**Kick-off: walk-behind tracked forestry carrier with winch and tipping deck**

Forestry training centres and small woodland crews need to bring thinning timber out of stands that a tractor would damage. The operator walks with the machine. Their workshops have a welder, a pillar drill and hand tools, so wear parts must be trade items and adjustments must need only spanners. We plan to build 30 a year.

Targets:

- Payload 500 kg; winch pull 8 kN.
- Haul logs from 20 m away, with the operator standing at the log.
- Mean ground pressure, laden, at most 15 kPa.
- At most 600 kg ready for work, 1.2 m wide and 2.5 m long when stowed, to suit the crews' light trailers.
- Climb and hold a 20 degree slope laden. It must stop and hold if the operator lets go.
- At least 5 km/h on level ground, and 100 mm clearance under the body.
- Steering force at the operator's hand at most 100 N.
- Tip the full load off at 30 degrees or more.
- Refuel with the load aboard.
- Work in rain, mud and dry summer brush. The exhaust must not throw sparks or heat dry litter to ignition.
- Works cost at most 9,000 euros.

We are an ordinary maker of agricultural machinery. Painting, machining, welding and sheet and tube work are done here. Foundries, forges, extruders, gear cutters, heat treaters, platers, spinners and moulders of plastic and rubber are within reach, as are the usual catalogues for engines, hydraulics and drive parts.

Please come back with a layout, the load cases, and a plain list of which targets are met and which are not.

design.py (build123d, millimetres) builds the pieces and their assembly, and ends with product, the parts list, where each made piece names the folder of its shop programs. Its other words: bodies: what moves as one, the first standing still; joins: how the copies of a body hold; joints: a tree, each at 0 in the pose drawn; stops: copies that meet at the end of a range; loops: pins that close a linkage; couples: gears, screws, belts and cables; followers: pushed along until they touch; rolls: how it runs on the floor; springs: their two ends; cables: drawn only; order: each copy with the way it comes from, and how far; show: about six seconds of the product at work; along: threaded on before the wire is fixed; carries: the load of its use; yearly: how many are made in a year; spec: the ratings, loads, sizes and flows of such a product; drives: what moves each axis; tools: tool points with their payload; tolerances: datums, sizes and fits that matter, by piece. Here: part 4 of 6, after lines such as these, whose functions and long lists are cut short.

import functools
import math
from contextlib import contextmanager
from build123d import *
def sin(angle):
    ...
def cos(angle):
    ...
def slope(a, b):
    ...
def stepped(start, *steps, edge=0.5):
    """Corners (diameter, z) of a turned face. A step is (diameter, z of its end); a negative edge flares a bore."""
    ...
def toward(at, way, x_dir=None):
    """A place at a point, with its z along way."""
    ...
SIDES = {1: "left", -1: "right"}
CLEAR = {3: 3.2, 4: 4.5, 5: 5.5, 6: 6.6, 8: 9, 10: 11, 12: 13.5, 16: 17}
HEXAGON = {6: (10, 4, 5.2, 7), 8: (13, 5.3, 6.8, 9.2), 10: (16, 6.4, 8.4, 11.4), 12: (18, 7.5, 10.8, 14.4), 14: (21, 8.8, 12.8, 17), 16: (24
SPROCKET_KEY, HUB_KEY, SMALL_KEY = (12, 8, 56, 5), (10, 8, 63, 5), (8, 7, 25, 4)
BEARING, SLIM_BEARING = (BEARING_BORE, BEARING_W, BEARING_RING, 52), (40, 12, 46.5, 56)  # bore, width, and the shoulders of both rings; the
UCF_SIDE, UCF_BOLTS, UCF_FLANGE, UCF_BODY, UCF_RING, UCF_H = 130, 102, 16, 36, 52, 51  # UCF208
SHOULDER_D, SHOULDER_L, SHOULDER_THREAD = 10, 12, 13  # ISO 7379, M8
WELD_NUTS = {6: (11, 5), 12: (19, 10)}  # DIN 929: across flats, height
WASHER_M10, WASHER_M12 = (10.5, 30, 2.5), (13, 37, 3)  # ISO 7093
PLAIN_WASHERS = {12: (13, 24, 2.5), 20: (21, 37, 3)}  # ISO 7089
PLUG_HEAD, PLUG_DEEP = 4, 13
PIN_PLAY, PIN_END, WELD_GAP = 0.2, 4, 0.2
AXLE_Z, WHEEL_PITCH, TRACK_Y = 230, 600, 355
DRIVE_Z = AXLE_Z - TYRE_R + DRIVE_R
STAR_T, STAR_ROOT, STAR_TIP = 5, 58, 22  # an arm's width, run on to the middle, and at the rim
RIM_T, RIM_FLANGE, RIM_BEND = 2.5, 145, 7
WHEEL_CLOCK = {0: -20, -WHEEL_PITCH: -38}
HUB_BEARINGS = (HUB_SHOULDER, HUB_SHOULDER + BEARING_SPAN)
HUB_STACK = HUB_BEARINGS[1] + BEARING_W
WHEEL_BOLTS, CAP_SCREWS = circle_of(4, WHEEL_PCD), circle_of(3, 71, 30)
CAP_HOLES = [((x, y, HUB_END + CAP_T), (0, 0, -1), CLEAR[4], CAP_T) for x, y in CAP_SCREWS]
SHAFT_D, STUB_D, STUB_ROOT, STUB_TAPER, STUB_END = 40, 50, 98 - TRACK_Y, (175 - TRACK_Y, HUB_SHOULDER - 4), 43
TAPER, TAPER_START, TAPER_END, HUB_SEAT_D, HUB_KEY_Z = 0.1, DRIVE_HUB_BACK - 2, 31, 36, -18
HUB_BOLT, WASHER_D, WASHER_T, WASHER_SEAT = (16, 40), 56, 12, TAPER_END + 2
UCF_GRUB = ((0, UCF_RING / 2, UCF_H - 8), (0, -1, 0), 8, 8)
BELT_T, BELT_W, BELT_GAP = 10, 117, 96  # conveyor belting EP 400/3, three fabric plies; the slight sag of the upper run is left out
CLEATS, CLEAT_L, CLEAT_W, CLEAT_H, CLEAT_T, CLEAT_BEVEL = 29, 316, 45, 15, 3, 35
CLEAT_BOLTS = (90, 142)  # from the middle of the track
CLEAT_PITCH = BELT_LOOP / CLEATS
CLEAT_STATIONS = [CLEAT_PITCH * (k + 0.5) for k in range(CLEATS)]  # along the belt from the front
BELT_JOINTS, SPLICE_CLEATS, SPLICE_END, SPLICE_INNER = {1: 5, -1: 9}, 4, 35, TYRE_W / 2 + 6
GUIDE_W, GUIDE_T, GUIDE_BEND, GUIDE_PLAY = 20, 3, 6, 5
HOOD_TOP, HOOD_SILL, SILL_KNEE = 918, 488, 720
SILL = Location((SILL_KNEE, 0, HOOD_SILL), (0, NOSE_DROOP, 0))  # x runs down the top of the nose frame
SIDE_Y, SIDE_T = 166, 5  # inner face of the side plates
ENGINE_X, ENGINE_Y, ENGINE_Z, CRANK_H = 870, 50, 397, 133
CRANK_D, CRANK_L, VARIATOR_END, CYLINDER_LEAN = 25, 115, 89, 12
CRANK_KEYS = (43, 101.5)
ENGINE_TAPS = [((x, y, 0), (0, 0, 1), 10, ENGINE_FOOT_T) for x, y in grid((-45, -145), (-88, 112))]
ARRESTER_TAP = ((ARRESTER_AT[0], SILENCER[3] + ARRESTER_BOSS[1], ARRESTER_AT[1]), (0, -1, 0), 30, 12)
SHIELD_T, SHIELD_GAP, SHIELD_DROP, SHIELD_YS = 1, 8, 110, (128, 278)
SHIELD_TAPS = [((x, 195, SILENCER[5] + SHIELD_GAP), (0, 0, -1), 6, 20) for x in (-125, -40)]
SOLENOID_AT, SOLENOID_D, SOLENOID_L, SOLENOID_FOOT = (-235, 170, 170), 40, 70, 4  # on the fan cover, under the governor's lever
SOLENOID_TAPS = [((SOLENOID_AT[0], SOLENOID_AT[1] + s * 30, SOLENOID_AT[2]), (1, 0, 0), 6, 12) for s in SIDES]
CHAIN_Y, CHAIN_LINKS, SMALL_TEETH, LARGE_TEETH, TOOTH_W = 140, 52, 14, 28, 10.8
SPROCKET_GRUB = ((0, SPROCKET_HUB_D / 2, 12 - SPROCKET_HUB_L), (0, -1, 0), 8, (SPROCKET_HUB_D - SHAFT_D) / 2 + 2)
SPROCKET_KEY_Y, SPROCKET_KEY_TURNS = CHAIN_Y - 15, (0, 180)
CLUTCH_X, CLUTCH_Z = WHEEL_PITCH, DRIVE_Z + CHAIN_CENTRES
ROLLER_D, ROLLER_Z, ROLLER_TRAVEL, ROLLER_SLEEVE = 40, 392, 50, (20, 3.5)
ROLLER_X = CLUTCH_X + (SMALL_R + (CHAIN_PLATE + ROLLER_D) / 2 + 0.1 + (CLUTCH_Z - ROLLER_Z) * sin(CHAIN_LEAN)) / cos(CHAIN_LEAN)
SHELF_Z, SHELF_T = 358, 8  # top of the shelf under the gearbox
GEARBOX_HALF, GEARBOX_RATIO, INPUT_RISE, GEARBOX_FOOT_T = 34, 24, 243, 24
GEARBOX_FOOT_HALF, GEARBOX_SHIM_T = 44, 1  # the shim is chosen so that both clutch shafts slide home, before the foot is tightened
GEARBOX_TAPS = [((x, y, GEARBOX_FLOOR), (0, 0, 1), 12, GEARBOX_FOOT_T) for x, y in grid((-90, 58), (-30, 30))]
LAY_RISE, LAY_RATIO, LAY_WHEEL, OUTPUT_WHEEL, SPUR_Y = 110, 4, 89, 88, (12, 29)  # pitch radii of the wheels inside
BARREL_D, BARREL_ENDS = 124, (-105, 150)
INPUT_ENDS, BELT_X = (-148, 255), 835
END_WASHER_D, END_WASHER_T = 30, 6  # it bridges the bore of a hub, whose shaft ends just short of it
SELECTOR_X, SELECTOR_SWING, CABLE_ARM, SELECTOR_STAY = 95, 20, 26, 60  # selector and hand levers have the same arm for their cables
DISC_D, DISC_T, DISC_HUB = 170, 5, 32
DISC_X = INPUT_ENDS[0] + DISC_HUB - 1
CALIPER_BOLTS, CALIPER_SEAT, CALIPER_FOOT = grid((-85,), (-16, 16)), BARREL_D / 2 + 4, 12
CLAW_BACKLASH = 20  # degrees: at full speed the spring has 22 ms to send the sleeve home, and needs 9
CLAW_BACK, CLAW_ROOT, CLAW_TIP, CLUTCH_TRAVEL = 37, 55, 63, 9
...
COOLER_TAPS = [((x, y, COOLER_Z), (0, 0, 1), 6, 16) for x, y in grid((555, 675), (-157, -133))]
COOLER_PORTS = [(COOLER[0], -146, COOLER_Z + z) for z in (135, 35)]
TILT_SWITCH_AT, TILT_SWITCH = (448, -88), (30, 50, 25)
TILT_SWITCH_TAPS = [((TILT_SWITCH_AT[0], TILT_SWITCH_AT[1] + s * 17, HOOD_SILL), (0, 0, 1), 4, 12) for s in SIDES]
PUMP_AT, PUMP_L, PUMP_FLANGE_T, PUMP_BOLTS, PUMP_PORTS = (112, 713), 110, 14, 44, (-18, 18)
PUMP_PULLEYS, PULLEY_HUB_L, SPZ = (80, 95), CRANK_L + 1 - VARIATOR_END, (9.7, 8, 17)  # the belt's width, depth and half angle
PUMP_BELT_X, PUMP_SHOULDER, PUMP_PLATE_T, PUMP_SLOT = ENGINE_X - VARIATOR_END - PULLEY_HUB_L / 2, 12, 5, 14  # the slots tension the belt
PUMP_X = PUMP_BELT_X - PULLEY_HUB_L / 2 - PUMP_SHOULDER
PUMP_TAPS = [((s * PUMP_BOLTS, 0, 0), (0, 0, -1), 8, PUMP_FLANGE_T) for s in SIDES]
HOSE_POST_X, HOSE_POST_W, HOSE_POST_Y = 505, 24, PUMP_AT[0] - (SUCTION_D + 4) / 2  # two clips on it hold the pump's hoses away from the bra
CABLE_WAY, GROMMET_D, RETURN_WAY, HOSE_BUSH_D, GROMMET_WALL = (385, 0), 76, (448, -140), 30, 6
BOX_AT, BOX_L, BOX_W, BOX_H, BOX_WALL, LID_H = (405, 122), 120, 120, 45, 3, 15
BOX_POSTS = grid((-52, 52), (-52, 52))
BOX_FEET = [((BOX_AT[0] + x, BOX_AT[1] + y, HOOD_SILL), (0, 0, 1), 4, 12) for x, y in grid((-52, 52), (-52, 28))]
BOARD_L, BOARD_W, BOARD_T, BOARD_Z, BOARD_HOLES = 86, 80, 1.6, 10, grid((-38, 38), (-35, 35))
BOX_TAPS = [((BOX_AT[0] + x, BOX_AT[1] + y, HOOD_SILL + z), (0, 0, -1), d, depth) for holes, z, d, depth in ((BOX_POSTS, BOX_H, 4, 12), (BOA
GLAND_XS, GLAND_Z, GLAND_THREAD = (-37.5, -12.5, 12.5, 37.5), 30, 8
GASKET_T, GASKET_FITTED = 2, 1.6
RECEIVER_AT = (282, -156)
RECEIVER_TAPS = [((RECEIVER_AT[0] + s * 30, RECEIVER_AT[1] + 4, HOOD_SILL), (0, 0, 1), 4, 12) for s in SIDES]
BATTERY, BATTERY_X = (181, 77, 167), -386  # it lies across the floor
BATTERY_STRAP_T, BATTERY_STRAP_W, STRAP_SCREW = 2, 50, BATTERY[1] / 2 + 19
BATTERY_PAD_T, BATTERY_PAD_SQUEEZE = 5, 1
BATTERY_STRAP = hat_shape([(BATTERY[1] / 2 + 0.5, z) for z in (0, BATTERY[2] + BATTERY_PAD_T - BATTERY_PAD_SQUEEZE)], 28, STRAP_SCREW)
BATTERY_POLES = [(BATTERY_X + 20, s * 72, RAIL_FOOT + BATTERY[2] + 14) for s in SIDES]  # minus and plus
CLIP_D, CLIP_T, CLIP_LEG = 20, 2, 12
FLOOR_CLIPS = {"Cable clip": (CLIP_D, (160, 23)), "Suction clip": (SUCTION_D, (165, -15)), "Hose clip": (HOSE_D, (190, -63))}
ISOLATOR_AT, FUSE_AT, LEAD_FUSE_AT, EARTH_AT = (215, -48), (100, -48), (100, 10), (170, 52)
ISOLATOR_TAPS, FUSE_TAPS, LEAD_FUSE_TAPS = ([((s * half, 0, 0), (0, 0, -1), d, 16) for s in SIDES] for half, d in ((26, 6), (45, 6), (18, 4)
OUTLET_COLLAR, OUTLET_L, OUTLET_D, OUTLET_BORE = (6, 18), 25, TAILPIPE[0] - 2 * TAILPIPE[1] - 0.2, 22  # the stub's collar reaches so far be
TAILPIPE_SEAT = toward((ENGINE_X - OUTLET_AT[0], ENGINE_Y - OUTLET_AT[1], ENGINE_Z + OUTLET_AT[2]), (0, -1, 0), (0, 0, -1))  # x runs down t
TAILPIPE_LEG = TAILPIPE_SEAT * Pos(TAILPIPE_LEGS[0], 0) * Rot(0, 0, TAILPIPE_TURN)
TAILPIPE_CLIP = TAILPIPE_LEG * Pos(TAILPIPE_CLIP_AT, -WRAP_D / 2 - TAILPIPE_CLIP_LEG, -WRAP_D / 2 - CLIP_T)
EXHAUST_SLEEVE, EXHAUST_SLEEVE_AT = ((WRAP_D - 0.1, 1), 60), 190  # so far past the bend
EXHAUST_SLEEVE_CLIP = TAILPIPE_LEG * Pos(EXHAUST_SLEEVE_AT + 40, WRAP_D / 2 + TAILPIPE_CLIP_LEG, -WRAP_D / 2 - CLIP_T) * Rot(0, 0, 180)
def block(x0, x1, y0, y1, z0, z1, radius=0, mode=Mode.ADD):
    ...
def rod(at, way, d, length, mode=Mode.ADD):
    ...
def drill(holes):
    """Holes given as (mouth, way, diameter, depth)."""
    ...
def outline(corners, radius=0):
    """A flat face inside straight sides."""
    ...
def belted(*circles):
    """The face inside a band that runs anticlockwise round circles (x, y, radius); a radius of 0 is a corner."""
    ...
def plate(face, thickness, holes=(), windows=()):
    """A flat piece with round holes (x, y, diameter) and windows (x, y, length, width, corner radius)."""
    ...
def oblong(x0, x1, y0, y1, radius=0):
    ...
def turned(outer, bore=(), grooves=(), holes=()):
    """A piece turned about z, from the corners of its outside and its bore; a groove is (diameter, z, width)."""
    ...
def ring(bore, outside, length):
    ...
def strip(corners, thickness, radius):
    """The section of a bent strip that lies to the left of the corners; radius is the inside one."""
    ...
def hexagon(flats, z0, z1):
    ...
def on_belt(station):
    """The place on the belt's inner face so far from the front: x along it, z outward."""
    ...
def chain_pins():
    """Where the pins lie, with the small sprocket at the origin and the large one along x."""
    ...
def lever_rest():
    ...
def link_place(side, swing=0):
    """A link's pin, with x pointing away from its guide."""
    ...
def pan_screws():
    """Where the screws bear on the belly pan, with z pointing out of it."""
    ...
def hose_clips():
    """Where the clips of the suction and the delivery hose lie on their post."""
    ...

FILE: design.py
def make_fairlead_cheek():
    return plate(oblong(BRACKET_REAR, POST_REAR - HEADBOARD_T, FAIRLEAD_Z, FAIRLEAD_Z + BRACKET_H), HOUSING_PLATE_T)

def make_fairlead():
    return turned(FAIRLEAD_OUTSIDE, FAIRLEAD_BORE)


def make_fairlead_pin():
    return turned(FAIRLEAD_PIN, holes=[FAIRLEAD_PIN_TAP])


def make_fairlead_bush():
    return ring(*FAIRLEAD_BUSH)


def make_fairlead_washer():
    return ring(*FAIRLEAD_WASHER)


def make_pocket_side():
    return plate(outline(POCKET), HEADBOARD_T)


def make_pocket_wall():
    return plate(oblong(0, math.dist(*POCKET[1:3]), -BOARD_HALF, -HOUSING_Y - HOUSING_PLATE_T), HEADBOARD_T)


def make_choker_slider():
    half = [(SLIDER_D - 4, -36), (SLIDER_D, -33), (SLIDER_D, -28), (SLIDER_D - 9, -18)]
    with BuildPart() as slider:
        add(turned(half + [(d, -z) for d, z in half[::-1]]))
        with BuildSketch(Plane.XZ):
            with Locations((SLIDER_EAR[0] / 2, 0)):
                RectangleRounded(SLIDER_EAR[0], 42, 14)
            with Locations((34, 0)):
                SlotOverall(26, 10, mode=Mode.SUBTRACT)  # takes a link of the choker chain
        extrude(amount=SLIDER_EAR[1], both=True)
        add(turned([(32, -36), (14, -22), (14, 22), (32, 36)]), mode=Mode.SUBTRACT)
    return slider.part


def make_rope_clip():
    with BuildPart() as clip:
        block(-10, 10, -16, 16, 0, 26, 4)
        for y in (-10, 10):
            rod((0, y, 0), (0, 0, 1), 6, 56)
            add(hexagon(10, 26, 31).moved(Pos(0, y)))
        drill([((-10, 0, 13), (1, 0, 0), ROPE_D + 1, 20)])
    return clip.part


def make_wedge_socket():
    with BuildPart() as socket:
        with BuildSketch():
            add(belted((-12, 0, 0), (12, 0, 0), (0, 108, 20)))
        extrude(amount=WEDGE_H)
        rod((0, 0, WEDGE_H / 2), (0, 1, 0), WEDGE_H, 10)
        rod((0, 112, 0), (0, 0, 1), 14, WEDGE_H + 5)
        with BuildSketch(Plane.XY.offset(7)):
            add(oblong(-30, 30, 92, 140))
            with Locations((0, 112)):
                Circle(7, mode=Mode.SUBTRACT)
        extrude(amount=WEDGE_H - 14, mode=Mode.SUBTRACT)
        drill([((0, 0, WEDGE_H / 2), (0, 1, 0), ROPE_D + 1, 60)])
    return socket.part


def make_hook():
    with BuildPart() as hook:
        with BuildSketch():
            Circle(15)
            add(belted((0, 0, 10), (-24, 48, 10)))
            with Locations((0, 56)):
                Circle(35)
            with Locations((0, 54)):
                Circle(17, mode=Mode.SUBTRACT)
            add(outline([(4, 48), (4, 24), (20, 12), (44, 40), (16, 56)]), mode=Mode.SUBTRACT)
            Circle(7.2, mode=Mode.SUBTRACT)
        extrude(amount=WEDGE_H - 15)
    return hook.part


# ---------------------------------------------------------------- Winch, hydraulics and electrics
def make_winch_frame():
    x, z = WINCH_AT
    cheek = belted((160, HOOD_SILL, 0), (325, HOOD_SILL, 0), (x + 60, z + 20, 30), (x, z, 50))
    lower, upper = (Vector(*LEVEL_WIND) + Vector(s * LEVEL_WIND_L / 2, 0).rotate(Axis.Z, LEVEL_WIND_LEAN) for s in (-1, 1))
    with BuildPart() as winch:
        for s in SIDES:
            with BuildSketch(Plane.XZ.offset(-s * (DRUM_HALF + 5))):
                add(belted((x, z, 30), (upper.X, upper.Y, 12), (lower.X, lower.Y, 12)))
            extrude(amount=2, both=True)
            # the level wind is drawn fixed in the middle of its stroke, and without the chain that drives its screw
            rod((lower.X, s * (ROPE_D / 2 + 8), lower.Y), (cos(LEVEL_WIND_LEAN), 0, sin(LEVEL_WIND_LEAN)), 14, LEVEL_WIND_L)
            with BuildSketch(Plane.XZ.offset(-s * (DRUM_HALF + 7))):
                add(cheek)
            extrude(amount=5, both=True)
            block(160, 325, *sorted((s * (DRUM_HALF + 2), s * 116)), HOOD_SILL, HOOD_SILL + WINCH_FOOT_T)
        for end in (lower, upper):
            rod((end.X, -DRUM_HALF - 4, end.Y), (0, 1, 0), 16, 2 * DRUM_HALF + 8)
        rod((314, -DRUM_HALF - 2, HOOD_SILL + 20), (0, 1, 0), 20, 2 * DRUM_HALF + 4)
        roller = Vector(x + (DRUM_FULL / 2 + 15.2) * cos(10), 0, z - (DRUM_FULL / 2 + 15.2) * sin(10))
        rod(roller - Vector(0, DRUM_HALF - 7), (0, 1, 0), 30, 2 * DRUM_HALF - 14)  # pressure roller on its sprung arm
        arm = roller - Vector(314, 0, HOOD_SILL + 20)
        rod(roller, -arm, 14, arm.length)
        rod((x, DRUM_HALF + 12, z), (0, 1, 0), 136, 66)  # gears
        rod((x + 72, 102, z - 30), (0, 0, 1), 56, 80)  # brake
        block(x + 36, x + 108, 62, 138, z + 50, z + 174, 8)  # hydraulic motor
        rod((x, -DRUM_HALF - 12, z), (0, -1, 0), 56, 22)  # free-spool clutch
        block(*WINCH_SWITCH, HOOD_SILL + WINCH_FOOT_T - 1, HOOD_SILL + 42)  # overload switch
        drill([((x, -DRUM_HALF - 22, z), (0, 1, 0), 30.1, 2 * DRUM_HALF + 44), *WINCH_TAPS])
    return winch.part


def make_winch_drum():
    half = [(30, -DRUM_HALF - 21.8), (30, -DRUM_HALF), (DRUM_D, -DRUM_HALF), (DRUM_D, 5 - DRUM_HALF), (DRUM_FULL - 2 * ROPE_D, 5 - DRUM_HALF)]
    turns = [(DRUM_FULL - d, ROPE_D * k + step) for k in range((5 - DRUM_HALF) // ROPE_D, 0) for d, step in ((ROPE_D, 0), (0, 2.5), (0, 5.5))]
    return turned(half + turns + [(DRUM_FULL - ROPE_D, 0)] + [(d, -z) for d, z in (half + turns)[::-1]])


def make_oil_tank():
    length, width, height = TANK
    rear, right, top = TANK_FRONT - length, TANK_Y - width / 2, RAIL_FOOT + height
    with BuildPart() as tank:
        block(rear, TANK_FRONT, right, right + width, RAIL_FOOT, top, 6)
        for mouth, way, *_ in TANK_TAPS[2:]:
            rod(mouth, way, 18, TANK_BOSS + 4)
        rod((rear + 60, TANK_Y + 30, top), (0, 0, 1), 50, 32)  # filler and breather, with dipstick
        rod((TANK_FRONT - 100, TANK_Y - 35, top), (0, 0, 1), 70, 22)  # lid of the return filter
        drill([((TANK_DRAIN_X, 0, RAIL_FOOT), (0, 0, 1), 16, 3), *TANK_TAPS, *[(port, (-1, 0, 0), 13.2, 12) for port in TANK_PORTS]])
    return tank.part


def make_valve_block():
    top = HOOD_SILL + VALVES_H
    with BuildPart() as valves:
        block(*VALVES, HOOD_SILL, top, 3)
        for x in (364, 404):
            rod((x, VALVES[2] + 22, top), (0, 0, 1), 36, 92)  # solenoids
        rod((BOX_AT[0] + GLAND_XS[2], VALVES[3] - 3, HOOD_SILL + GLAND_Z), (0, 1, 0), 16, 15)  # their plug
        drill([*VALVE_TAPS, *[(port, (0, 0, 1), 13.2, 12) for port in RAM_VALVE_PORTS], *[(port, (0, 0, -1), 13.2, 12) for port in (P_PORT, T_PORT, *WINCH_VALVE_PORTS)]])
    return valves.part


def make_oil_cooler():
    rear, front, outer, inner, height = COOLER
    (fan_d, fan_t), middle = COOLER_FAN, ((rear + front) / 2, inner, COOLER_Z + height / 2)
    with BuildPart() as cooler:
        block(rear, front, outer, inner, COOLER_Z, COOLER_Z + height, 2)
        with Locations(*[((rear + front) / 2, outer, COOLER_Z + 26 + 12 * k) for k in range(10)]):
            Box(front - rear - 40, 12, 8, mode=Mode.SUBTRACT)  # rows of fins
        rod(middle, (0, 1, 0), fan_d, fan_t)
        with Locations(toward(middle, LEFT, FORE) * at(fan_t)):
            with PolarLocations(45, 16):
                Box(40, 6, 2 * fan_t - 10, mode=Mode.SUBTRACT)  # finger guard of the fan
        drill([*COOLER_TAPS, *[(port, (1, 0, 0), 13.2, 12) for port in COOLER_PORTS]])
    return cooler.part


def make_tilt_switch():
    (x, y), (length, width, height) = TILT_SWITCH_AT, TILT_SWITCH
    with BuildPart() as switch:
        block(x - length / 2, x + length / 2, y - width / 2, y + width / 2, HOOD_SILL, HOOD_SILL + height, 2)
        drill(TILT_SWITCH_TAPS)
    return switch.part


def make_grommet():
    lip = GROMMET_D + 2 * GROMMET_WALL
    outer = [(lip, -WINCH_SHELF_T - 3), (lip, -WINCH_SHELF_T), (GROMMET_D, -WINCH_SHELF_T), (GROMMET_D, 0), (lip, 0), (lip, 3)]
    return turned(outer, stepped(-WINCH_SHELF_T - 3, (GROMMET_D - 2 * GROMMET_WALL, 3), edge=-2))


def make_hose_bush():
    foot, lip = -WINCH_SHELF_T - 3, HOSE_BUSH_D + GROMMET_WALL
    outer = [(HOSE_BUSH_D - 2, foot), (HOSE_BUSH_D, foot + 2), (HOSE_BUSH_D, 0), (lip, 0), (lip, 3)]
    return turned(outer, stepped(foot, (HOSE_BUSH_D - 2 * GROMMET_WALL, 3), edge=-2))


def box_shell(height, floor):
    with BuildPart() as shell:
        with BuildSketch():
            RectangleRounded(BOX_L, BOX_W, 8)
        extrude(amount=height)
        with BuildSketch(Plane.XY.offset(floor)):
            Rectangle(BOX_L - 2 * BOX_WALL, BOX_W - 2 * BOX_WALL)
            with Locations(*[(1.03 * x, 1.03 * y) for x, y in BOX_POSTS]):
                Rectangle(14, 14, mode=Mode.SUBTRACT)
        extrude(amount=height - BOX_WALL, mode=Mode.SUBTRACT)
    return shell.part


def make_control_box():
    with BuildPart() as box:
        add(box_shell(BOX_H, BOX_WALL).moved(Pos(*BOX_AT, HOOD_SILL)))
        for x, y in BOARD_HOLES:
            rod((BOX_AT[0] + x, BOX_AT[1] + y, HOOD_SILL), (0, 0, 1), 7, BOARD_Z)
        for foot, *_ in BOX_FEET:
            rod(foot, (0, 0, 1), 11, 15)
        drill([*BOX_FEET, *BOX_TAPS, *gland_taps()])
    return box.part


def gland_taps():
    return [((BOX_AT[0] + x, BOX_AT[1] - BOX_W / 2, HOOD_SILL + GLAND_Z), (0, 1, 0), 16, BOX_WALL) for x in GLAND_XS]


def make_control_box_lid():
    with BuildPart() as lid:
        add(box_shell(LID_H, 0))
        drill([((x, y, 0), (0, 0, 1), CLEAR[4], LID_H) for x, y in BOX_POSTS])
    return lid.part


def make_lid_gasket():
    return plate(make_control_box_lid().faces().sort_by(Axis.Z)[0], GASKET_T)


def make_gland():
    with BuildPart() as gland:
        add(turned([(16, -GLAND_THREAD), (16, 0), (15.2, 3.5), (15.2, 5.5), (21.2, 5.5), (21.2, 19), (15.2, 25)]))
        add(hexagon(19, 0, 3.5))
        Cylinder(4.5, 60, mode=Mode.SUBTRACT)
    return gland.part


def make_driver_board():
    return plate(oblong(-BOARD_L / 2, BOARD_L / 2, -BOARD_W / 2, BOARD_W / 2), BOARD_T, [(x, y, CLEAR[3]) for x, y in BOARD_HOLES])


def make_receiver():
    x, y = RECEIVER_AT
    with BuildPart() as receiver:
        block(x - 42, x + 42, y - 22, y + 22, HOOD_SILL, HOOD_SILL + 110, 4)
        for dx, d in ((-26, 10), (-4, 16), (20, 18)):
            rod((x + dx, y, HOOD_SILL + 110), (0, 0, 1), d, 16)  # keyed sockets for the aerial, the engine and the driver board
        drill(RECEIVER_TAPS)
    return receiver.part


def make_battery():
    length, width, height = BATTERY
    with BuildPart() as battery:
        block(BATTERY_X - width / 2, BATTERY_X + width / 2, -length / 2, length / 2, RAIL_FOOT, RAIL_FOOT + height, 3)
        for pole in BATTERY_POLES:
            rod(pole, (0, 0, -1), 17, 14)
    return battery.part


def make_battery_pad():
    return plate(oblong(-BATTERY_STRAP_W / 2, BATTERY_STRAP_W / 2, 6 - BATTERY[1] / 2, BATTERY[1] / 2 - 6, 5), BATTERY_PAD_T)


def make_battery_strap():
    corners, holes = BATTERY_STRAP
    with BuildPart() as strap:
        with BuildSketch(Plane.XZ):
            add(strip(corners, BATTERY_STRAP_T, BATTERY_STRAP_T))
        extrude(amount=BATTERY_STRAP_W / 2, both=True)
        drill(holes)
    return strap.part


def make_fuse_holder():
    with BuildPart() as holder:
        block(-55, 55, -20, 20, -16, 0, 2)
        block(-36, 36, -17, 17, -42, -10, 4)
        drill(FUSE_TAPS)
    return holder.part


def make_lead_fuse_holder():
    with BuildPart() as holder:
        block(-25, 25, -11, 11, -30, 0, 2)
        drill(LEAD_FUSE_TAPS)
    return holder.part


def make_clip(d, leg=CLIP_LEG):
    eye = (-7.5, d / 2 + leg, d / 2 + CLIP_T)
    with BuildPart() as clip:
        block(-7.5, 7.5, -8, eye[1] + 3, 0, CLIP_T)
        rod(eye, (1, 0, 0), d + 2 * CLIP_T - 0.2, 15)
        drill([(eye, (1, 0, 0), d - 0.1, 15), ((0, 0, 0), (0, 0, 1), 8.4, CLIP_T)])
    return clip.part


def make_isolator():
    with BuildPart() as switch:
        add(plate(belted((-26, 0, 9), (0, -4, 22), (26, 0, 9), (0, 4, 22)), 16).moved(Pos(0, 0, -16)))
        rod((0, 0, 0), (0, 0, -1), 40, 44)
        rod((0, 0, 0), (0, 0, 1), 24, 24)
        block(-3, 3, -11, 11, 20, 46, 2)  # key
        for y in (-12, 12):
            rod((0, y, -44), (0, 0, -1), 10, 18)
        drill(ISOLATOR_TAPS)
    return switch.part


# ---------------------------------------------------------------- Places, bodies, joins and order of assembly
PLACES, BODIES, JOINS, ORDER = {}, {"chassis": []}, [], []
BENCH, CARRIER = [ORDER], ["chassis"]
FORE, LEFT, UP = Vector(1, 0, 0), Vector(0, 1, 0), Vector(0, 0, 1)
FAR = 1500


def listed(point):
    return [round(value, 4) + 0.0 for value in point]


def enter(piece, place, body=None):
    """Enters one copy of a piece and gives its name."""
    PLACES.setdefault(piece, []).append(place)
    name = f"{piece}-{len(PLACES[piece])}"
    BODIES.setdefault(body or CARRIER[-1], []).append(name)
    return name


def step(names, *path, **words):
    if len(path) == 1:
        words |= {"from": listed(path[0].normalized()), "travel": round(path[0].length)}
    elif path:
        words["path"] = [listed(move) for move in path]
    BENCH[-1].append({"put": names, **words})
    return names


def put(piece, places, *path, body=None, **joins):
    """Puts copies in. The path leads outward from their place; a number or a tuple is a move in the copy's own frame."""
    names, batches = [], {}
    for place in places if isinstance(places, list) else [places]:
        own = [(0, 0, move) if isinstance(move, (int, float)) else move for move in path]
        moves = [(place * Pos(*move)).position - place.position if isinstance(move, tuple) else move for move in own]
        names.append(enter(piece, place, body))
        batches.setdefault(tuple(tuple(listed(move)) for move in moves), []).append(names[-1])
    for moves, batch in batches.items():
        step(batch, *map(Vector, moves))
    JOINS.extend([name, other, kind] for kind, others in joins.items() for other in others for name in names)
    return names


@contextmanager
def moving(body):
    CARRIER.append(body)
    yield
    CARRIER.pop()


@contextmanager
def aside(name, *path, **words):
    """What is put inside is built on the bench, and goes in as one."""
    BENCH.append([])
    yield
    steps = BENCH.pop()
    BENCH[-1].append({"group": name, "steps": steps})
    step([f"@{name}"], *path, **words)


def upright(side, y, thickness):
    """For a plate drawn in side view, which lies so far from the middle."""
    return Location((0, side * (y + thickness / 2) + thickness / 2, 0), (90, 0, 0))


def level(side, x, y, z, thickness):
    """For a plate drawn in plan for the left side."""
    return Pos(x, side * y, z + thickness / 2) * Rot(90 - 90 * side, 0, 0) * Pos(0, 0, -thickness / 2)


def outward(side, x, z, y=0, turn=0):
    """For a round piece that lies across the machine."""
    return toward((x, side * y, z), LEFT * side, (cos(turn), 0, sin(turn)))


def across(x, z, length):
    return outward(1, x, z, -length / 2)


def over(hole, gap=0):
    """For a screw whose head bears so far before the mouth of a hole."""
    mouth, way = Vector(hole[0]), Vector(hole[1])
    return toward(mouth - way * gap, -way)


def at(z):
    return Pos(0, 0, z)


def on(place, *point):
    return (place * Pos(*point)).position


FLIP = Rot(180, 0, 0)


def keyed(piece, shaft, d, z, key):
    put(piece, shaft * toward((d / 2 - key[3], 0, z), FORE, UP), FAR)


def pinned(piece, size, place, grip, *away):
    """A pin between two circlips; away leads on from beside the joint."""
    pin = put(piece, place, grip + 2 * PIN_END + 4, *away)
    put(f"Circlip {size}", [place * at(grip + PIN_PLAY), place * at(-PIN_PLAY) * FLIP], PIN_END + 4, *away, clamp=pin)


def under_shelf(piece, holes):
    """Screws that go up through the winch shelf, and come in from the rear."""
    for seat in (over(hole, WINCH_SHELF_T) for hole in holes):
        put(piece, seat, 30, LEFT * -seat.position.Y, FORE * (POST_X - seat.position.X), UP * FAR)


def end_bolt(seat, *away):
    put("End washer", seat, 3, *away)
    put("End bolt, thread lock", seat * at(END_WASHER_T), 26, *away)


HINGE_BRACE = Location((HINGE_BRACE_FOOT[0], 0, HINGE_BRACE_FOOT[1]), (0, -slope(HINGE_BRACE_FOOT, DECK_HINGE), 0))  # x runs up it, z out of its rear face


def weld_chassis():
    rails = {1: put("Rail", toward((RAIL_REAR, RAIL_Y, AXLE_Z), FORE, LEFT))}
    put("Stub axle", outward(1, 0, AXLE_Z, TRACK_Y), FAR, weld=rails[1])  # welded to both walls, and its outer bead is ground smooth
    crosses = put("Cross tube", [across(x, RAIL_FOOT + CROSS_TUBE[0][1] / 2, CROSS_TUBE[1]) for x in CROSS_XS], -LEFT * FAR, weld=rails[1])
    with aside("right rail", -LEFT * FAR):
        rails[-1] = put("Rail", toward((RAIL_REAR, -RAIL_Y, AXLE_Z), FORE, -LEFT))
        put("Stub axle", outward(-1, 0, AXLE_Z, TRACK_Y), FAR, weld=rails[-1])
    JOINS.extend([*rails[-1], cross, "weld"] for cross in crosses)
    brackets, rests = [], []
    for s in SIDES:
        put("Ram lug", upright(s, CRANK_Y, LINK_PLATE_T), UP * FAR, weld=crosses[-1:])
        brackets += put("Hinge bracket", upright(s, HINGE_Y, LUG_PLATE_T), UP * FAR, weld=rails[s] + crosses[:1])
        put("Tension lug", toward((TENSION_LUG_X, s * RAIL_Y, TENSION_Z), FORE, LEFT), UP * FAR, weld=rails[s])
        put("Clamp nut", [outward(s, x, AXLE_Z, SIDE_Y) for x in CLAMP_XS], FAR, weld=rails[s])
        rests += put("Rest post", Pos(REST_X, s * REST_Y, RAIL_TOP), FAR, weld=rails[s])
        put("Battery chock", upright(s, RAIL_INNER - SIDE_T, SIDE_T), UP * FAR, weld=rails[s])
    put("Hinge brace", HINGE_BRACE, FAR, weld=brackets + crosses[:1])
    put("Rest brace", toward((REST_BRACE_X, 0, 0), FORE, LEFT), UP * FAR, weld=rests + rails[1] + rails[-1])
    posts = [put("Arm post", Pos(ARM_PIVOT[0], s * ARM_POST_Y, RAIL_TOP), FAR, weld=rails[s])[0] for s in SIDES]
    put("Floor", at(RAIL_FOOT - FLOOR_T), -FAR, weld=rails[1] + rails[-1])
    centre = put("Centre plate", upright(1, -CENTRE_T / 2, CENTRE_T), FORE * FAR, weld=crosses[-1:])
    shelf = put("Gearbox shelf", at(SHELF_Z - SHELF_T), FAR, weld=centre)
    sides = {}
    for s in SIDES:
        web = put("Cone web", upright(s, WEB_Y, WEB_T), UP * FAR, weld=shelf)
        put("Lever lug", level(s, LEVER_X, LEVER_Y, WEB_TOP - LUG_T, LUG_T), UP * FAR, weld=web)
        walls = [put("Chain wall", toward((CLUTCH_X + end * (CHAIN_BAY + WEB_T / 2) - s * WEB_T / 2, 0, 0), FORE * s, LEFT * s), UP * FAR, weld=web + shelf)[0] for end in SIDES]
        for wall, (x, y) in zip(walls, COVER_BOLTS):
            put("Screw tab", level(s, x, y, WEB_TOP - LUG_T, LUG_T), UP * FAR, weld=[wall])
        sides[s] = put("Side plate", upright(s, SIDE_Y, SIDE_T), LEFT * s * FAR, weld=rails[s] + shelf + walls)
        put("Bearing pad", outward(s, WHEEL_PITCH, DRIVE_Z, SIDE_Y + SIDE_T), FAR, weld=sides[s])
    both = sides[1] + sides[-1]
    for seat in pan_screws():
        s = int(math.copysign(1, seat.position.Y))
        put("Screw tab", seat * at(-PAN_T - LUG_T) * Rot(0, 0, 90 - 90 * s), -UP * FAR, weld=sides[s])
    head = put("Head plate", at(HEAD_Z), FAR, weld=both)
    bed = put("Engine plate", at(ENGINE_Z - ENGINE_PLATE_T), FAR, weld=both + head)
    put("Engine rib", toward((ENGINE_PLATE_X - SHEET_T, 0, 0), FORE, LEFT), -UP * FAR, weld=both + bed)  # with fillets above and below the plate, and round both ends
    for s in SIDES:
        put("Stop lug", Pos(COLUMN_X - STOP_X, 0, CROSS_ARM_Z + CROSS_ARM_T / 2) * upright(s, STOP_LUG_Y, STOP_LUG_T), -UP * FAR, weld=head)
    head_tube = put("Head tube", Pos(COLUMN_X, 0, HEAD_Z), FAR, weld=head)
    put("Lock plate", Pos(COLUMN_X, 0, LOCK_Z), FAR, weld=head_tube)
    under = -TRAY_T - NOSE_TUBE[1] / 2
    for s in SIDES:
        cross = put("Nose cross tube", SILL * outward(s, NOSE_CROSS, under, SIDE_Y + SIDE_T), FAR, weld=sides[s])
        nose_rail = put("Nose rail", SILL * toward((NOSE_START, s * (TRAY_Y - NOSE_TUBE[0] / 2), under), FORE, LEFT), LEFT * s * FAR, weld=cross)
        put("Tray strip", SILL * level(s, 0, 0, -TRAY_T, TRAY_T), LEFT * s * FAR, weld=nose_rail + sides[s])
    put("Winch shelf", at(SIDE_TOP), 20, -FORE * 30, FAR, weld=both + posts)
    for s in SIDES:
        put("Plug 30", SILL * toward((NOSE_END, s * (TRAY_Y - NOSE_TUBE[0] / 2), under), FORE, LEFT), FAR, press=[f"Nose rail-{copy_on(s)}"])
        put("Rest plug", Pos(REST_X, s * REST_Y, DECK_UNDER - PLUG_HEAD), FAR, press=[f"Rest post-{copy_on(s)}"])


def copy_on(side):
    """The number of a copy of which each side has one."""
    return 1 if side > 0 else 2


def pin_angle(k, x, z):
    """The direction from the middle of a sprocket to a pin of its chain."""
    pin = chain_pins()[k]
    return slope((x, z), (CLUTCH_X - pin.Y, CLUTCH_Z - pin.X))


CLUTCH_TURN = pin_angle(0, CLUTCH_X, CLUTCH_Z)
AXLE_TURN = (pin_angle(CHAIN_LINKS // 2, WHEEL_PITCH, DRIVE_Z) % (360 / LARGE_TEETH)) - 720 / LARGE_TEETH
WHEELS = {"drive": WHEEL_PITCH, "middle": 0, "rear": -WHEEL_PITCH}
GEARBOX, ENGINE = Pos(CLUTCH_X, 0, CLUTCH_Z), Location((ENGINE_X, ENGINE_Y, ENGINE_Z), (0, 0, 180))
INPUT, CRANK = GEARBOX * toward((0, 0, INPUT_RISE), FORE, UP), ENGINE * toward((0, 0, CRANK_H), FORE, UP)
LAY_SHAFT = outward(1, CLUTCH_X, CLUTCH_Z + LAY_RISE)
CALIPER = GEARBOX * at(INPUT_RISE + CALIPER_SEAT)
SELECTOR = GEARBOX * outward(-1, SELECTOR_X, INPUT_RISE, BARREL_D / 2 + 4.3, 180)


def fit_cone(s):
    side, square, roller = SIDES[s], outward(s, CLUTCH_X, CLUTCH_Z), outward(s, ROLLER_X, ROLLER_Z)
    with aside(f"{side} chain roller", UP * FAR):
        put("Roller sleeve", roller * at(BAY_Y))
        put("Chain roller", roller * at(BAY_Y + 0.5), FAR, body=f"{side} chain roller")
    washer = PLAIN_WASHERS[12][2]
    put("Plain washer M12", roller * at(SIDE_Y + SIDE_T), FAR)
    put("Bolt M12x80", roller * at(SIDE_Y + SIDE_T + washer), FAR)
    put("Plain washer M12", roller * at(WEB_Y) * FLIP, WEB_Y, UP * FAR)
    put("Locknut M12", roller * at(WEB_Y - washer) * FLIP, WEB_Y - HEXAGON[12][3], UP * FAR)
    with aside(f"{side} brake cone", LEFT * -s * RING_START, UP * FAR):
        cone = put("Brake cone", square)
        put("Brake lining", square, -FAR, glue=cone)
    put("Cone screw", [square * over(hole, WEB_T) for hole in CONE_TAPS], 20, UP * FAR)
    put("Sliding claw", outward(s, CLUTCH_X, CLUTCH_Z, turn=CLUTCH_TURN), -SLEEVE_BACK, UP * FAR, body=f"{side} sleeve")


def fit_gearbox():
    turn = CLUTCH_TURN - CLAW_BACKLASH / 2 + 0.2  # the claws lie on their forward flanks
    put("Gearbox shim", Pos(CLUTCH_X, 0, SHELF_Z), FAR)
    with aside("gearbox", UP * FAR, aside={f"Sliding claw-{copy_on(s)}": listed(LEFT * s * (CLUTCH_TRAVEL - 0.5)) for s in SIDES}):
        output = outward(1, CLUTCH_X, CLUTCH_Z, turn=turn)
        step([enter("Gearbox case", GEARBOX), enter("Gearbox input", INPUT, "input"), enter("Gearbox output", output, "output"), enter("Gearbox selector", SELECTOR, "selector"),
              enter("Gearbox lay shaft", LAY_SHAFT, "lay shaft")])
        for s in SIDES:
            claw = outward(s, CLUTCH_X, CLUTCH_Z, turn=turn)
            put("Pilot bush", claw * at(CLAW_ROOT - PILOT_BUSH[2]), FAR, body="output", press=["Gearbox output-1"])
            put("Fixed claw", claw, FAR, body="output")
            put("Set screw M8x20", claw * over(CLAW_GRUB, 20 - CLAW_GRUB[3]), 30, LEFT * s * FAR, body="output")
    put("Bolt M12x30", [GEARBOX * over(hole, SHELF_T + GEARBOX_SHIM_T) for hole in GEARBOX_TAPS], FAR)

def fit_clutch(s):
    side, axis = SIDES[s], outward(s, CLUTCH_X, CLUTCH_Z, turn=CLUTCH_TURN)
    square = outward(s, CLUTCH_X, CLUTCH_Z)
    with moving(f"{side} clutch shaft"):
        put("Clutch spring", axis * at(SPRING_SEAT), BAY_Y + 3 - SPRING_SEAT, UP * FAR)
        put("Small sprocket", axis * at(CHAIN_Y), UP * FAR)
        with aside(f"{side} clutch shaft", LEFT * s * FAR):
            shaft = put("Clutch shaft", axis)
            put("Clutch spacer", axis, FAR)
            rings = step([enter("Bearing inner ring", axis * at(CLUTCH_BEARING_Y)), enter("Bearing outer ring", axis * at(CLUTCH_BEARING_Y), "chassis")], LEFT * s * FAR)
            JOINS.append([rings[0], *shaft, "press"])
    put("Bearing housing", square, FAR, glue=rings[1:])  # a weak retaining compound keeps the outer ring from creeping
    put("Screw M5x16", [square * over(hole) for hole in HOUSING_HOLES], FAR)
    with moving(f"{side} lever"):
        with aside(f"{side} lever", FORE * 140, LEFT * s * 25, UP * FAR):
            pivot = put("Lever tube", Pos(LEVER_X, s * LEVER_Y, LINK_Z + LEVER_ARM_T))
            put("Lever arm", level(s, LEVER_X, LEVER_Y, LINK_Z, LEVER_ARM_T), -UP * FAR, weld=pivot)
            for way in (-1, 1):
                put("Fork arm", level(s, LEVER_X, LEVER_Y, CLUTCH_Z + way * (FORK_GAP + FORK_T / 2) - FORK_T / 2, FORK_T), -FORE * FAR, weld=pivot)
            for way in (-1, 1):
                seat = toward((CLUTCH_X, s * FOLLOWER_Y, CLUTCH_Z + way * FORK_GAP), UP * -way)
                put("Cam follower", seat, FOLLOWER_STUD[1] + 2, -FORE * FAR)
                put("Follower nut", seat * at(-FORK_T) * FLIP, 14, -FORE * FAR)
    foot = Pos(LEVER_X, s * LEVER_Y, LEVER_FOOT)
    clip = put("Circlip 16", foot * at(LEVER_GRIP + PIN_PLAY), FORE * 140, LEFT * s * 25, UP * FAR)  # pliers hold it open while the pin goes through
    pin = put("Lever pin", foot, -FAR)
    JOINS.append([*clip, *pin, "clamp"])
    put("Rest screw", Pos(lever_rest()[0], s * lever_rest()[1], SHELF_Z - SHELF_T) * FLIP, FAR)
    put("Circlip 16", foot * at(-PIN_PLAY) * FLIP, 20, clamp=pin)
    ends = [(x, s * y) for x, y in RETURN_ENDS]
    anchors = list(zip(ends, (f"{side} lever", "chassis"), (LINK_Z + LEVER_ARM_T, SHELF_Z), ("Screw M6x20", "Screw M6x35")))
    for end, body, face, _ in anchors:
        put("Nut M6", Pos(*end, face), FAR, body=body)
    put("Return spring", Location((*ends[0], RETURN_Z - 2), (0, 0, slope(*ends))), 20, FORE * 40, FAR)
    for end, body, _, screw in anchors:
        put(screw, Pos(*end, RETURN_Z), FAR, body=body)


def fit_bearing(kind, place, inner, outer, seat):
    rings = step([enter(f"{kind} inner ring", place, inner), enter(f"{kind} outer ring", place, outer)], place.z_axis.direction * FAR)
    JOINS.append([rings[1], *seat, "press"])


def fit_flange_bearing(s, y, *path):
    seat = outward(s, WHEEL_PITCH, DRIVE_Z, y, 90 - 90 * s)
    step([enter("Flange bearing", seat), enter("Flange bearing ring", seat, f"{SIDES[s]} drive wheel")], *path)
    return seat


def wheel_place(s, wheel):
    x = WHEELS[wheel]
    return outward(s, x, DRIVE_Z if wheel == "drive" else AXLE_Z, TRACK_Y, WHEEL_CLOCK.get(x, AXLE_TURN + 90 - 90 * s))


def fit_final_drives():
    inner = {s: fit_flange_bearing(s, CENTRE_T / 2, -UP * FAR) for s in SIDES}
    put("Bolt M14x55", [inner[1] * Pos(x, y, UCF_FLANGE) for x, y in UCF_HOLES], 80, -UP * FAR)
    put("Nut M14", [inner[-1] * Pos(x, y, UCF_FLANGE) for x, y in UCF_HOLES], 40, -UP * FAR)
    for s, side in SIDES.items():
        axle = wheel_place(s, "drive")
        with moving(f"{side} drive wheel"):
            sprocket = axle * at(CHAIN_Y - TRACK_Y)
            put("Large sprocket", sprocket, -UP * FAR)
            with aside(f"{side} drive shaft", LEFT * s * FAR):
                put("Drive shaft", axle)
                for turn in SPROCKET_KEY_TURNS:
                    keyed("Key 12", axle * Rot(0, 0, turn), SHAFT_D, SPROCKET_KEY_Y - TRACK_Y, SPROCKET_KEY)
        outer = fit_flange_bearing(s, SIDE_Y + SIDE_T + PAD_T, LEFT * s * FAR)
        put("Bolt M14x30", [outer * Pos(x, y, UCF_FLANGE) for x, y in UCF_HOLES], FAR)
        with moving(f"{side} drive wheel"):
            put("Set screw M8x20", sprocket * over(SPROCKET_GRUB), 22, -UP * FAR)
            put("Set screw M8x6", [seat * over(UCF_GRUB) for seat in (inner[s], outer)], FAR)
            keyed("Key 10", axle, HUB_SEAT_D, HUB_KEY_Z, HUB_KEY)
            put("Drive hub", axle, FAR)
            put("Hub washer", axle * at(WASHER_SEAT), FAR)
            put("Hub bolt, thread lock", axle * at(WASHER_SEAT + WASHER_T), FAR)  # class 8.8, 170 N m
        step([enter("Chain", toward((CLUTCH_X, s * CHAIN_Y, CLUTCH_Z), LEFT, -UP))], in_place="wound")  # laid on open, and closed by its connecting link


def fit_idler(s, wheel, carrier):
    name, axle = f"{SIDES[s]} {wheel} wheel", wheel_place(s, wheel)
    with moving(name):
        with aside(f"{name} hub", LEFT * s * FAR):
            hub = put("Idler hub", axle)
            fit_bearing("Slim bearing", axle * at(HUB_BEARINGS[0]), carrier, name, hub)
            put("Bearing spacer", axle * at(HUB_BEARINGS[0] + SLIM_BEARING[1]), FAR)
            fit_bearing("Bearing", axle * at(HUB_BEARINGS[1]), carrier, name, hub)
        put("Plain washer M20", axle * at(HUB_STACK), FAR, body=carrier)
        put("Axle nut", axle * at(HUB_STACK + PLAIN_WASHERS[20][2]), FAR, body=carrier)
        put("Hub cap", axle, FAR)
        put("Hub cap screw", [axle * over(hole) for hole in CAP_HOLES], FAR)


def fit_tensioner(s):
    side, lug = SIDES[s], toward((TENSION_LUG_X, s * RAIL_Y, TENSION_Z), FORE, LEFT)
    with moving(f"{side} tension screw"):
        put("Tension screw", lug * at(LUG_PLATE_T + 0.2), TENSION_L + 10, UP * FAR)
        for k in (0, 1):
            put("Nut M16", lug * at(-0.2 - k * HEXAGON[16][2]) * FLIP, FAR)
    with moving(f"{side} slider"), aside(f"{side} slider", -FORE * FAR):
        slider = put("Slider", toward((SLIDER_REAR, s * SLIDER_Y, SLIDER_Z), FORE, LEFT))
        front = Vector(SLIDER_REAR + SLIDER_L - 5, s * SLIDER_Y, SLIDER_Z)
        put("Slider shim", [toward(front + way * SLIDER_TUBE[0] / 2, way, FORE) for way in (UP, LEFT * s)], FAR, weld=slider)
        put("Stub axle", outward(s, -WHEEL_PITCH, AXLE_Z, TRACK_Y), FAR, weld=slider)
        put("Nut block", toward((NUT_BLOCK_X, s * RAIL_Y, TENSION_Z), FORE, LEFT), UP * FAR, weld=slider)
    put("Jam nut", toward((NUT_BLOCK_X, s * RAIL_Y, TENSION_Z), -FORE, LEFT), FAR, body=f"{side} tension screw")
    for k, x in enumerate(CLAMP_XS):
        with aside(f"{side} clamp screw {k + 1}", LEFT * s * FAR):
            put("Bolt M12x30", outward(s, x, AXLE_Z, SLIDER_Y + SLIDER_TUBE[0] / 2 + SHIM_T + 30))
            put("Nut M12", outward(s, x, AXLE_Z, SIDE_Y + WELD_NUTS[12][1]), -FAR)


def fit_track(s):
    track, out = Pos(0, s * TRACK_Y, AXLE_Z), LEFT * s * FAR
    seats = [track * on_belt(station) for station in CLEAT_STATIONS]
    wheels = {f"{SIDES[s]} {wheel} wheel": wheel_place(s, wheel) for wheel in WHEELS}
    drive, *idlers = wheels
    with aside(f"{SIDES[s]} track", out):  # the track is closed round its wheels on the bench, and slid onto the hubs
        with moving(drive), aside(drive, out):
            sprocket = Location((WHEEL_PITCH, s * TRACK_Y, DRIVE_Z), (-90, 0, 0))
            star = put("Wheel star", sprocket * at(-STAR_T * (s > 0)))
            rim = put("Drive rim", sprocket, FAR, weld=star)
            half = put("Drive tyre", sprocket, FAR, glue=rim)
            put("Drive tyre", sprocket * FLIP, FAR, glue=rim + half)
        step([enter("Rim dish", wheels[body] * FLIP, body) for body in idlers], out)
        step([enter("Tyre", wheels[body], body) for body in idlers], out)
        step([enter("Rim dish", axle, body) for body, axle in wheels.items()], out)
        # the belts are laid round the tyres as open strips and then spliced
        step([enter("Belt", track), enter("Right belt", track)], in_place="wound")
        put("Cleat", [seat * Pos(0, CLEAT_L / 2, BELT_T) * Rot(90, 0, 0) for seat in seats], (0, 100, 0))
        for way, joint in BELT_JOINTS.items():
            put("Splice strap", track * on_belt(joint * CLEAT_PITCH) * Rot(0, 0, 90 - 90 * way) * at(-BELT_T), LEFT * way * FAR)
            strapped = [abs(k + 0.5 - joint) < SPLICE_CLEATS / 2 for k in range(CLEATS)]
            feet = [seat * at(-BELT_T * strap) for seat, strap in zip(seats, strapped)]
            put("Guide", [foot * toward((0, 0, 0), FORE * -way, LEFT * way) for foot in feet], LEFT * way * FAR)
            for bolt, long in (("Cleat bolt", False), ("Splice bolt", True)):
                put(bolt, [seat * Pos(0, way * v, BELT_T + CLEAT_T) for seat, strap in zip(seats, strapped) if strap == long for v in CLEAT_BOLTS], 100)
            put("Cleat nut", [foot * Pos(0, way * v, -GUIDE_T) * FLIP for foot in feet for v in CLEAT_BOLTS], 20, (24, 0, 0), LEFT * way * FAR)
    for body, axle in wheels.items():
        put("Wheel bolt", [axle * Pos(x, y, RIM_T) for x, y in WHEEL_BOLTS], FAR, body=body)


TILLER_X = COLUMN_X + TILLER_OFFSET
BAR_X = TILLER_X + TILLER_L - BAR_BACK
CONTROLS = {"brake": (1, CONTROL_Y, 0), "throttle": (-1, CONTROL_Y, 0), "gear": (1, GEAR_LEVER_Y, 90)}  # side, place on the bar, turn about it


def perch(control):
    s, y, turn = CONTROLS[control]
    return toward((BAR_X, s * y, TILLER_Z), (-s * sin(turn), 0, -s * cos(turn)), (-cos(turn), 0, sin(turn)))


def limiter(s):
    return link_place(s) * toward((-LIMITER_AT, 0, LINK_T / 2), -FORE, LEFT)


def fit_link(s):
    side, axis = SIDES[s], limiter(s)
    with moving(f"{side} link"), aside(f"{side} link", -UP * FAR):
        eye = put("Link eye", link_place(s))
        stem = put("Link rod", axis, FAR, weld=eye)
        with moving(f"{side} link nose"), aside(f"{side} link nose", axis.z_axis.direction * FAR):
            sleeve = put("Link sleeve", axis)
            put("Push link", link_place(s), axis.z_axis.direction * FAR, weld=sleeve)
            put("Link spring", axis, -FAR)
        put("Spring pin", axis * toward((0, SPRING_PIN_L / 2, LIMITER_PIN_Z), LEFT, FORE), FAR, press=stem)  # driven in while a press holds the spring
    with moving("column"):
        seat = toward((COLUMN_X + LINK_PIN_AT[0], s * LINK_PIN_AT[1], CROSS_ARM_Z), -UP, LEFT * s)
        put("Link bush", seat, FAR)
        put("Plain washer M12", seat * over(LINK_BUSH_HOLE), FAR)
        put("Bolt M12x30", seat * over(LINK_BUSH_HOLE, PLAIN_WASHERS[12][2]), FAR)


def fit_steering():
    put("Head bush", [Pos(COLUMN_X, 0, HEAD_TOP), Pos(COLUMN_X, 0, HEAD_Z) * FLIP], BUSH_L + 1, FORE * FAR, press=["Head tube-1"])
    with moving("column"):
        with aside("steering links", FORE * FAR):
            put("Cross arm", Pos(COLUMN_X, 0, CROSS_ARM_Z))
            for s in SIDES:
                fit_link(s)
        with aside("column", UP * FAR):
            column = put("Column", Pos(COLUMN_X, 0, CROSS_ARM_Z + 0.5))
            swing = put("Swing plate", Pos(COLUMN_X, 0, SWING_Z), FAR, weld=column)
            cheeks = put("Cheek", [Pos(TILLER_X, 0, TILLER_Z) * upright(s, CHEEK_Y, CHEEK_T) for s in SIDES], UP * FAR, weld=swing)
            put("Stop bar", [across(TILLER_X + x, TILLER_Z + z, STOP_BAR[1]) for x, z in STOP_BARS], FAR, weld=cheeks[:1])  # loose in the other cheek, so that the pivot bolt can draw them together
    for s, side in SIDES.items():
        put("Shoulder screw", Pos(GUIDE_PIN_X, s * LINK_Y, SHELF_Z + SHOULDER_L), 60, LEFT * s * 30, FAR)
        stop = outward(s, COLUMN_X - STOP_X, CROSS_ARM_Z + CROSS_ARM_T / 2)
        with aside(f"{side} stop", LEFT * s * 40, FORE * FAR):
            put("Stop screw", stop * at(STOP_TIP + 40))
            put("Nut M10", stop * at(STOP_LUG_Y + STOP_LUG_T), -FAR)
    with moving("column"):
        end_bolt(Pos(COLUMN_X, 0, CROSS_ARM_Z) * FLIP, -UP * FAR)


PUMP = toward((PUMP_X, *PUMP_AT), FORE, UP)
COVER_CLIPS = [Pos(x, y, WEB_TOP + PUMP_PLATE_T) for x, y in COVER_BOLTS]
FLOOR_SEATS = {piece: Location((*spot, RAIL_FOOT), (0, 0, 0 if spot[1] > 0 else 180)) for piece, (_, spot) in FLOOR_CLIPS.items()}


def fit_exhaust():
    """The pipe is pushed home on exhaust paste, and the clamp draws its slit end onto the stub; the clip is tightened last, and the wrap gives as the pipe grows."""
    put("Spark arrester", ENGINE * over(ARRESTER_TAP), FAR)  # on copper paste, so that it comes out for cleaning
    clamp = put("Exhaust clamp", TAILPIPE_SEAT, -UP * OUTLET_L, FAR)
    with aside("tailpipe", -UP * FAR):
        pipe = put("Tailpipe", TAILPIPE_SEAT)
        wrap = step([enter("Exhaust wrap", TAILPIPE_SEAT)], in_place="wound")
    JOINS.extend([[*wrap, *pipe, "tie"], [*clamp, *pipe, "clamp"]])
    put("Tailpipe clip", TAILPIPE_CLIP, (FAR, 0, 0), clamp=wrap)
    put("Bolt M8x25", TAILPIPE_CLIP * at(CLIP_T), FAR)
    put("Locknut M8", TAILPIPE_CLIP * at(-SIDE_T) * FLIP, 25, -UP * FAR)
    sleeve = put("Exhaust sleeve", TAILPIPE_LEG * toward((EXHAUST_SLEEVE_AT, 0, 0), FORE), FAR)
    put("Tailpipe clip", EXHAUST_SLEEVE_CLIP, (-FAR, 0, 0), clamp=sleeve)
    put("Bolt M8x25", EXHAUST_SLEEVE_CLIP * at(CLIP_T), 30, FORE * 30, -UP * FAR)
    put("Locknut M8", EXHAUST_SLEEVE_CLIP * at(-SIDE_T) * FLIP, 25, -UP * FAR)


def fit_engine():
    with moving("input"):
        keyed("Key 8", INPUT, CRANK_D, INPUT_ENDS[0] + 16, SMALL_KEY)
        put("Brake disc", INPUT * at(DISC_X) * FLIP, FAR)
        end_bolt(INPUT * at(DISC_X - DISC_HUB) * FLIP, UP * FAR)
        keyed("Key 8", INPUT, CRANK_D, INPUT_ENDS[1] - 30, SMALL_KEY)
        put("Driven pulley", INPUT * at(BELT_X - CLUTCH_X) * FLIP, -120, UP * FAR)
        end_bolt(INPUT * at(INPUT_ENDS[1] + 1), UP * FAR)
    put("Brake caliper", CALIPER, FAR)
    put("Bolt M8x25", [CALIPER * Pos(x, y, CALIPER_FOOT) for x, y in CALIPER_BOLTS], FAR)
    with aside("engine", UP * 47, LEFT * FAR):
        step([*[enter(piece, ENGINE) for piece in ("Engine block", "Engine covers", "Engine tank")], enter("Crankshaft", CRANK, "crankshaft")])
        with moving("crankshaft"):
            for z in CRANK_KEYS:
                keyed("Key 8", CRANK, CRANK_D, z, SMALL_KEY)
            put("Drive pulley", CRANK * at(ENGINE_X - BELT_X), FAR)
            put("Crank pulley", CRANK * at(ENGINE_X - PUMP_BELT_X), FAR)
            end_bolt(CRANK * at(CRANK_L + 1), UP * FAR)
        put("Speed solenoid", ENGINE, FORE * FAR)
        put("Screw M6x12", [ENGINE * over(hole, SOLENOID_FOOT) for hole in SOLENOID_TAPS], FAR)
    seats = [ENGINE * over(hole, ENGINE_PLATE_T) for hole in ENGINE_TAPS]
    put("Washer M10", seats, FAR)
    put("Bolt M10x25", [seat * at(WASHER_M10[2]) for seat in seats], FAR)
    step([enter("Variator belt", toward((BELT_X, ENGINE_Y, ENGINE_Z + CRANK_H), FORE, (0, -ENGINE_Y, CLUTCH_Z + INPUT_RISE - ENGINE_Z - CRANK_H)))], in_place="wound")  # an endless belt, walked over the pulleys
    fit_exhaust()
    put("Heat shield", ENGINE, FAR)
    put("Screw M6x16", [ENGINE * over(hole, SHIELD_T) for hole in SHIELD_TAPS], FAR)
    with aside("oil cooler", UP * FAR):
        put("Chain cover", level(-1, 0, 0, WEB_TOP, SHEET_T))
        put("Oil cooler", Pos(), FAR)
        put("Screw M6x16", [over(hole, SHEET_T) for hole in COOLER_TAPS], FAR)
    with aside("pump plate", LEFT * FAR):
        base = put("Pump plate", at(WEB_TOP))
        put("Pump bracket", PUMP, UP * FAR, weld=base)
        put("Hose post", upright(1, HOSE_POST_Y - LUG_T, LUG_T), UP * FAR, weld=base)
    for piece, clip in zip(("Suction clip", "Hose clip"), hose_clips()):
        put(piece, clip, FAR)
        put("Bolt M8x16", clip * at(CLIP_T), FAR)
    put("Cable clip", COVER_CLIPS, FAR)
    put("Bolt M8x16", [clip * at(CLIP_T) for clip in COVER_CLIPS] + [Pos(x, -y, WEB_TOP + SHEET_T) for x, y in COVER_BOLTS], FAR)
    step([enter("Pump", PUMP), enter("Pump shaft", PUMP, "pump shaft")], -FORE * 45, UP * FAR)
    put("Bolt M8x16", [PUMP * over(hole, PUMP_PLATE_T) for hole in PUMP_TAPS], 20, LEFT * FAR)
    with moving("pump shaft"):
        put("Key 8", PUMP * toward((CRANK_D / 2 - SMALL_KEY[3], 0, PUMP_SHOULDER + PULLEY_HUB_L / 2 - 0.5), FORE, UP), 12, LEFT * FAR)
        put("Pump pulley", PUMP * at(PUMP_BELT_X - PUMP_X), PULLEY_HUB_L, UP * FAR)
        end_bolt(PUMP * at(PUMP_SHOULDER + PULLEY_HUB_L), LEFT * FAR)
    step([enter("Pump belt", toward((PUMP_BELT_X, ENGINE_Y, ENGINE_Z + CRANK_H), FORE, (0, PUMP_AT[0] - ENGINE_Y, PUMP_AT[1] - ENGINE_Z - CRANK_H)))], in_place="wound")
    put("Belt guard", Pos(), FAR)
    put("Bolt M6x12", [outward(s, x, z, SIDE_Y + SIDE_T + BELT_GUARD_T) for s in SIDES for x, z in BELT_GUARD_SCREWS], 20, UP * FAR)
    put("Belly pan", Pos(), -FAR)
    put("Bolt M8x16", pan_screws(), FAR)


def fit_electrics():
    put("Grommet", Pos(*CABLE_WAY, HOOD_SILL), 50, -FORE * 50, FAR)
    step([enter("Winch frame", Pos()), enter("Winch drum", outward(1, *WINCH_AT), "drum")], UP * FAR)
    under_shelf("Bolt M12x20", WINCH_TAPS)
    put("Hose bush", Pos(*RETURN_WAY, HOOD_SILL), 50, -FORE * 30, FAR, press=["Winch shelf-1"])  # its ribs are drawn plain
    put("Tilt switch", Pos(), 50, -FORE * 50, FAR)
    put("Valve block", Pos(), 20, -LEFT * FAR)
    under_shelf("Bolt M10x25", VALVE_TAPS)
    put("Receiver", Pos(), FAR)
    box = Pos(*BOX_AT, HOOD_SILL)
    with aside("control box", UP * 20, LEFT * FAR):
        put("Control box", Pos())
        put("Gland", [over(hole) for hole in gland_taps()], FAR)
        put("Driver board", box * at(BOARD_Z), FAR)
        put("Board screw", [box * Pos(x, y, BOARD_Z + BOARD_T) for x, y in BOARD_HOLES], FAR)
        put("Lid gasket", box * at(BOX_H), FAR)
        put("Control box lid", box * at(BOX_H + GASKET_FITTED), FAR)
        put("Lid screw", [box * Pos(x, y, BOX_H + GASKET_FITTED + LID_H) for x, y in BOX_POSTS], FAR)
    under_shelf("Screw M4x16", BOX_FEET + RECEIVER_TAPS + TILT_SWITCH_TAPS)
    for piece, spot, taps, screw in (("Isolator", ISOLATOR_AT, ISOLATOR_TAPS, "Screw M6x16"), ("Fuse holder", FUSE_AT, FUSE_TAPS, "Screw M6x16"),
                                     ("Lead fuse holder", LEAD_FUSE_AT, LEAD_FUSE_TAPS, "Screw M4x16")):
        put(piece, HINGE_BRACE * Pos(*spot), -50, UP * FAR)
        put(screw, [HINGE_BRACE * Pos(*spot) * over(hole, SHEET_T) for hole in taps], FAR)
    put("Earth stud", HINGE_BRACE * Pos(*EARTH_AT, SHEET_T), FAR)
    put("Locknut M8", HINGE_BRACE * Pos(*EARTH_AT) * FLIP, 50, UP * FAR)
    for piece, seat in FLOOR_SEATS.items():
        away = (100, FORE * (POST_X - seat.position.X), UP * FAR)
        put(piece, seat, *away)
        put("Bolt M8x16", seat * at(-FLOOR_T) * FLIP, FAR)
        put("Locknut M8", seat * at(CLIP_T), *away)


def fit_tank_and_battery():
    put("Battery", Pos(), FAR)
    strap = Pos(BATTERY_X, 0, RAIL_FOOT)
    with aside("battery strap", UP * FAR):
        hoop = put("Battery strap", strap)
        put("Battery pad", strap * Rot(0, 0, 90) * at(BATTERY[2] - BATTERY_PAD_SQUEEZE), -FAR, glue=hoop)
    put("Screw M6x16", [strap * Pos(s * STRAP_SCREW, 0, BATTERY_STRAP_T) for s in SIDES], FAR)
    put("Locknut M6", [strap * Pos(s * STRAP_SCREW, 0, -FLOOR_T) * FLIP for s in SIDES], FAR)
    put("Oil tank", Pos(), FAR)
    put("Bolt M8x16", [over(hole, FLOOR_T) for hole in TANK_TAPS[:2]], FAR)
    put("Bolt M8x16", [over(hole, REST_BRACE_T) for hole in TANK_TAPS[2:]], 20, UP * FAR)


RAM = Location((RAM_BASE[0], 0, RAM_BASE[1]), (0, 0, 180))
PROP = toward((REST_X - REST_TUBE[0] / 2 - 0.5, REST_Y, PROP_STOW_Z - 0.2), -FORE, UP)

def fit_tipping_gear():
    step([enter("Ram barrel", RAM, "ram barrel"), enter("Ram rod", RAM, "ram rod")], -FORE * (RAM_BASE[0] - REST_X + 20), UP * FAR)
    pinned("Ram pin", JOINT_D, across(*RAM_BASE, RAM_GRIP), RAM_GRIP, -FORE * 400, UP * FAR)
    with moving("lift arm"):
        with aside("lift arm", -FORE * 10, UP * 110, -FORE * 40, UP * 60, -FORE * 50, UP * FAR):
            cross = put("Arm tube", outward(1, *ARM_CROSS, -ARM_Y, ARM_LEAN))
            for piece, y, thickness in (("Crank plate", CRANK_Y, LINK_PLATE_T), ("Arm plate", ARM_Y, ARM_T)):
                for s in SIDES:
                    put(piece, upright(s, y, thickness), LEFT * s * FAR, weld=cross)
        pinned("Ram pin", JOINT_D, across(*RAM_EYE, RAM_GRIP), RAM_GRIP, -FORE * 85, UP * FAR)
    for s in SIDES:
        pivot = outward(s, *ARM_PIVOT)
        put("Arm pin", pivot, -62, UP * 20, -FORE * 30, UP * FAR)
        put("Washer M12", pivot * at(ARM_PIN_END), FAR)
        put("Bolt M12x20", pivot * at(ARM_PIN_END + WASHER_M12[2]), FAR)
    put("Prop pin", PROP, PROP_L + 5, UP * FAR, body="prop pin")


FAIRLEADS = {s: Pos(FAIRLEAD_X, s * FAIRLEAD_Y, FAIRLEAD_Z) for s in SIDES}
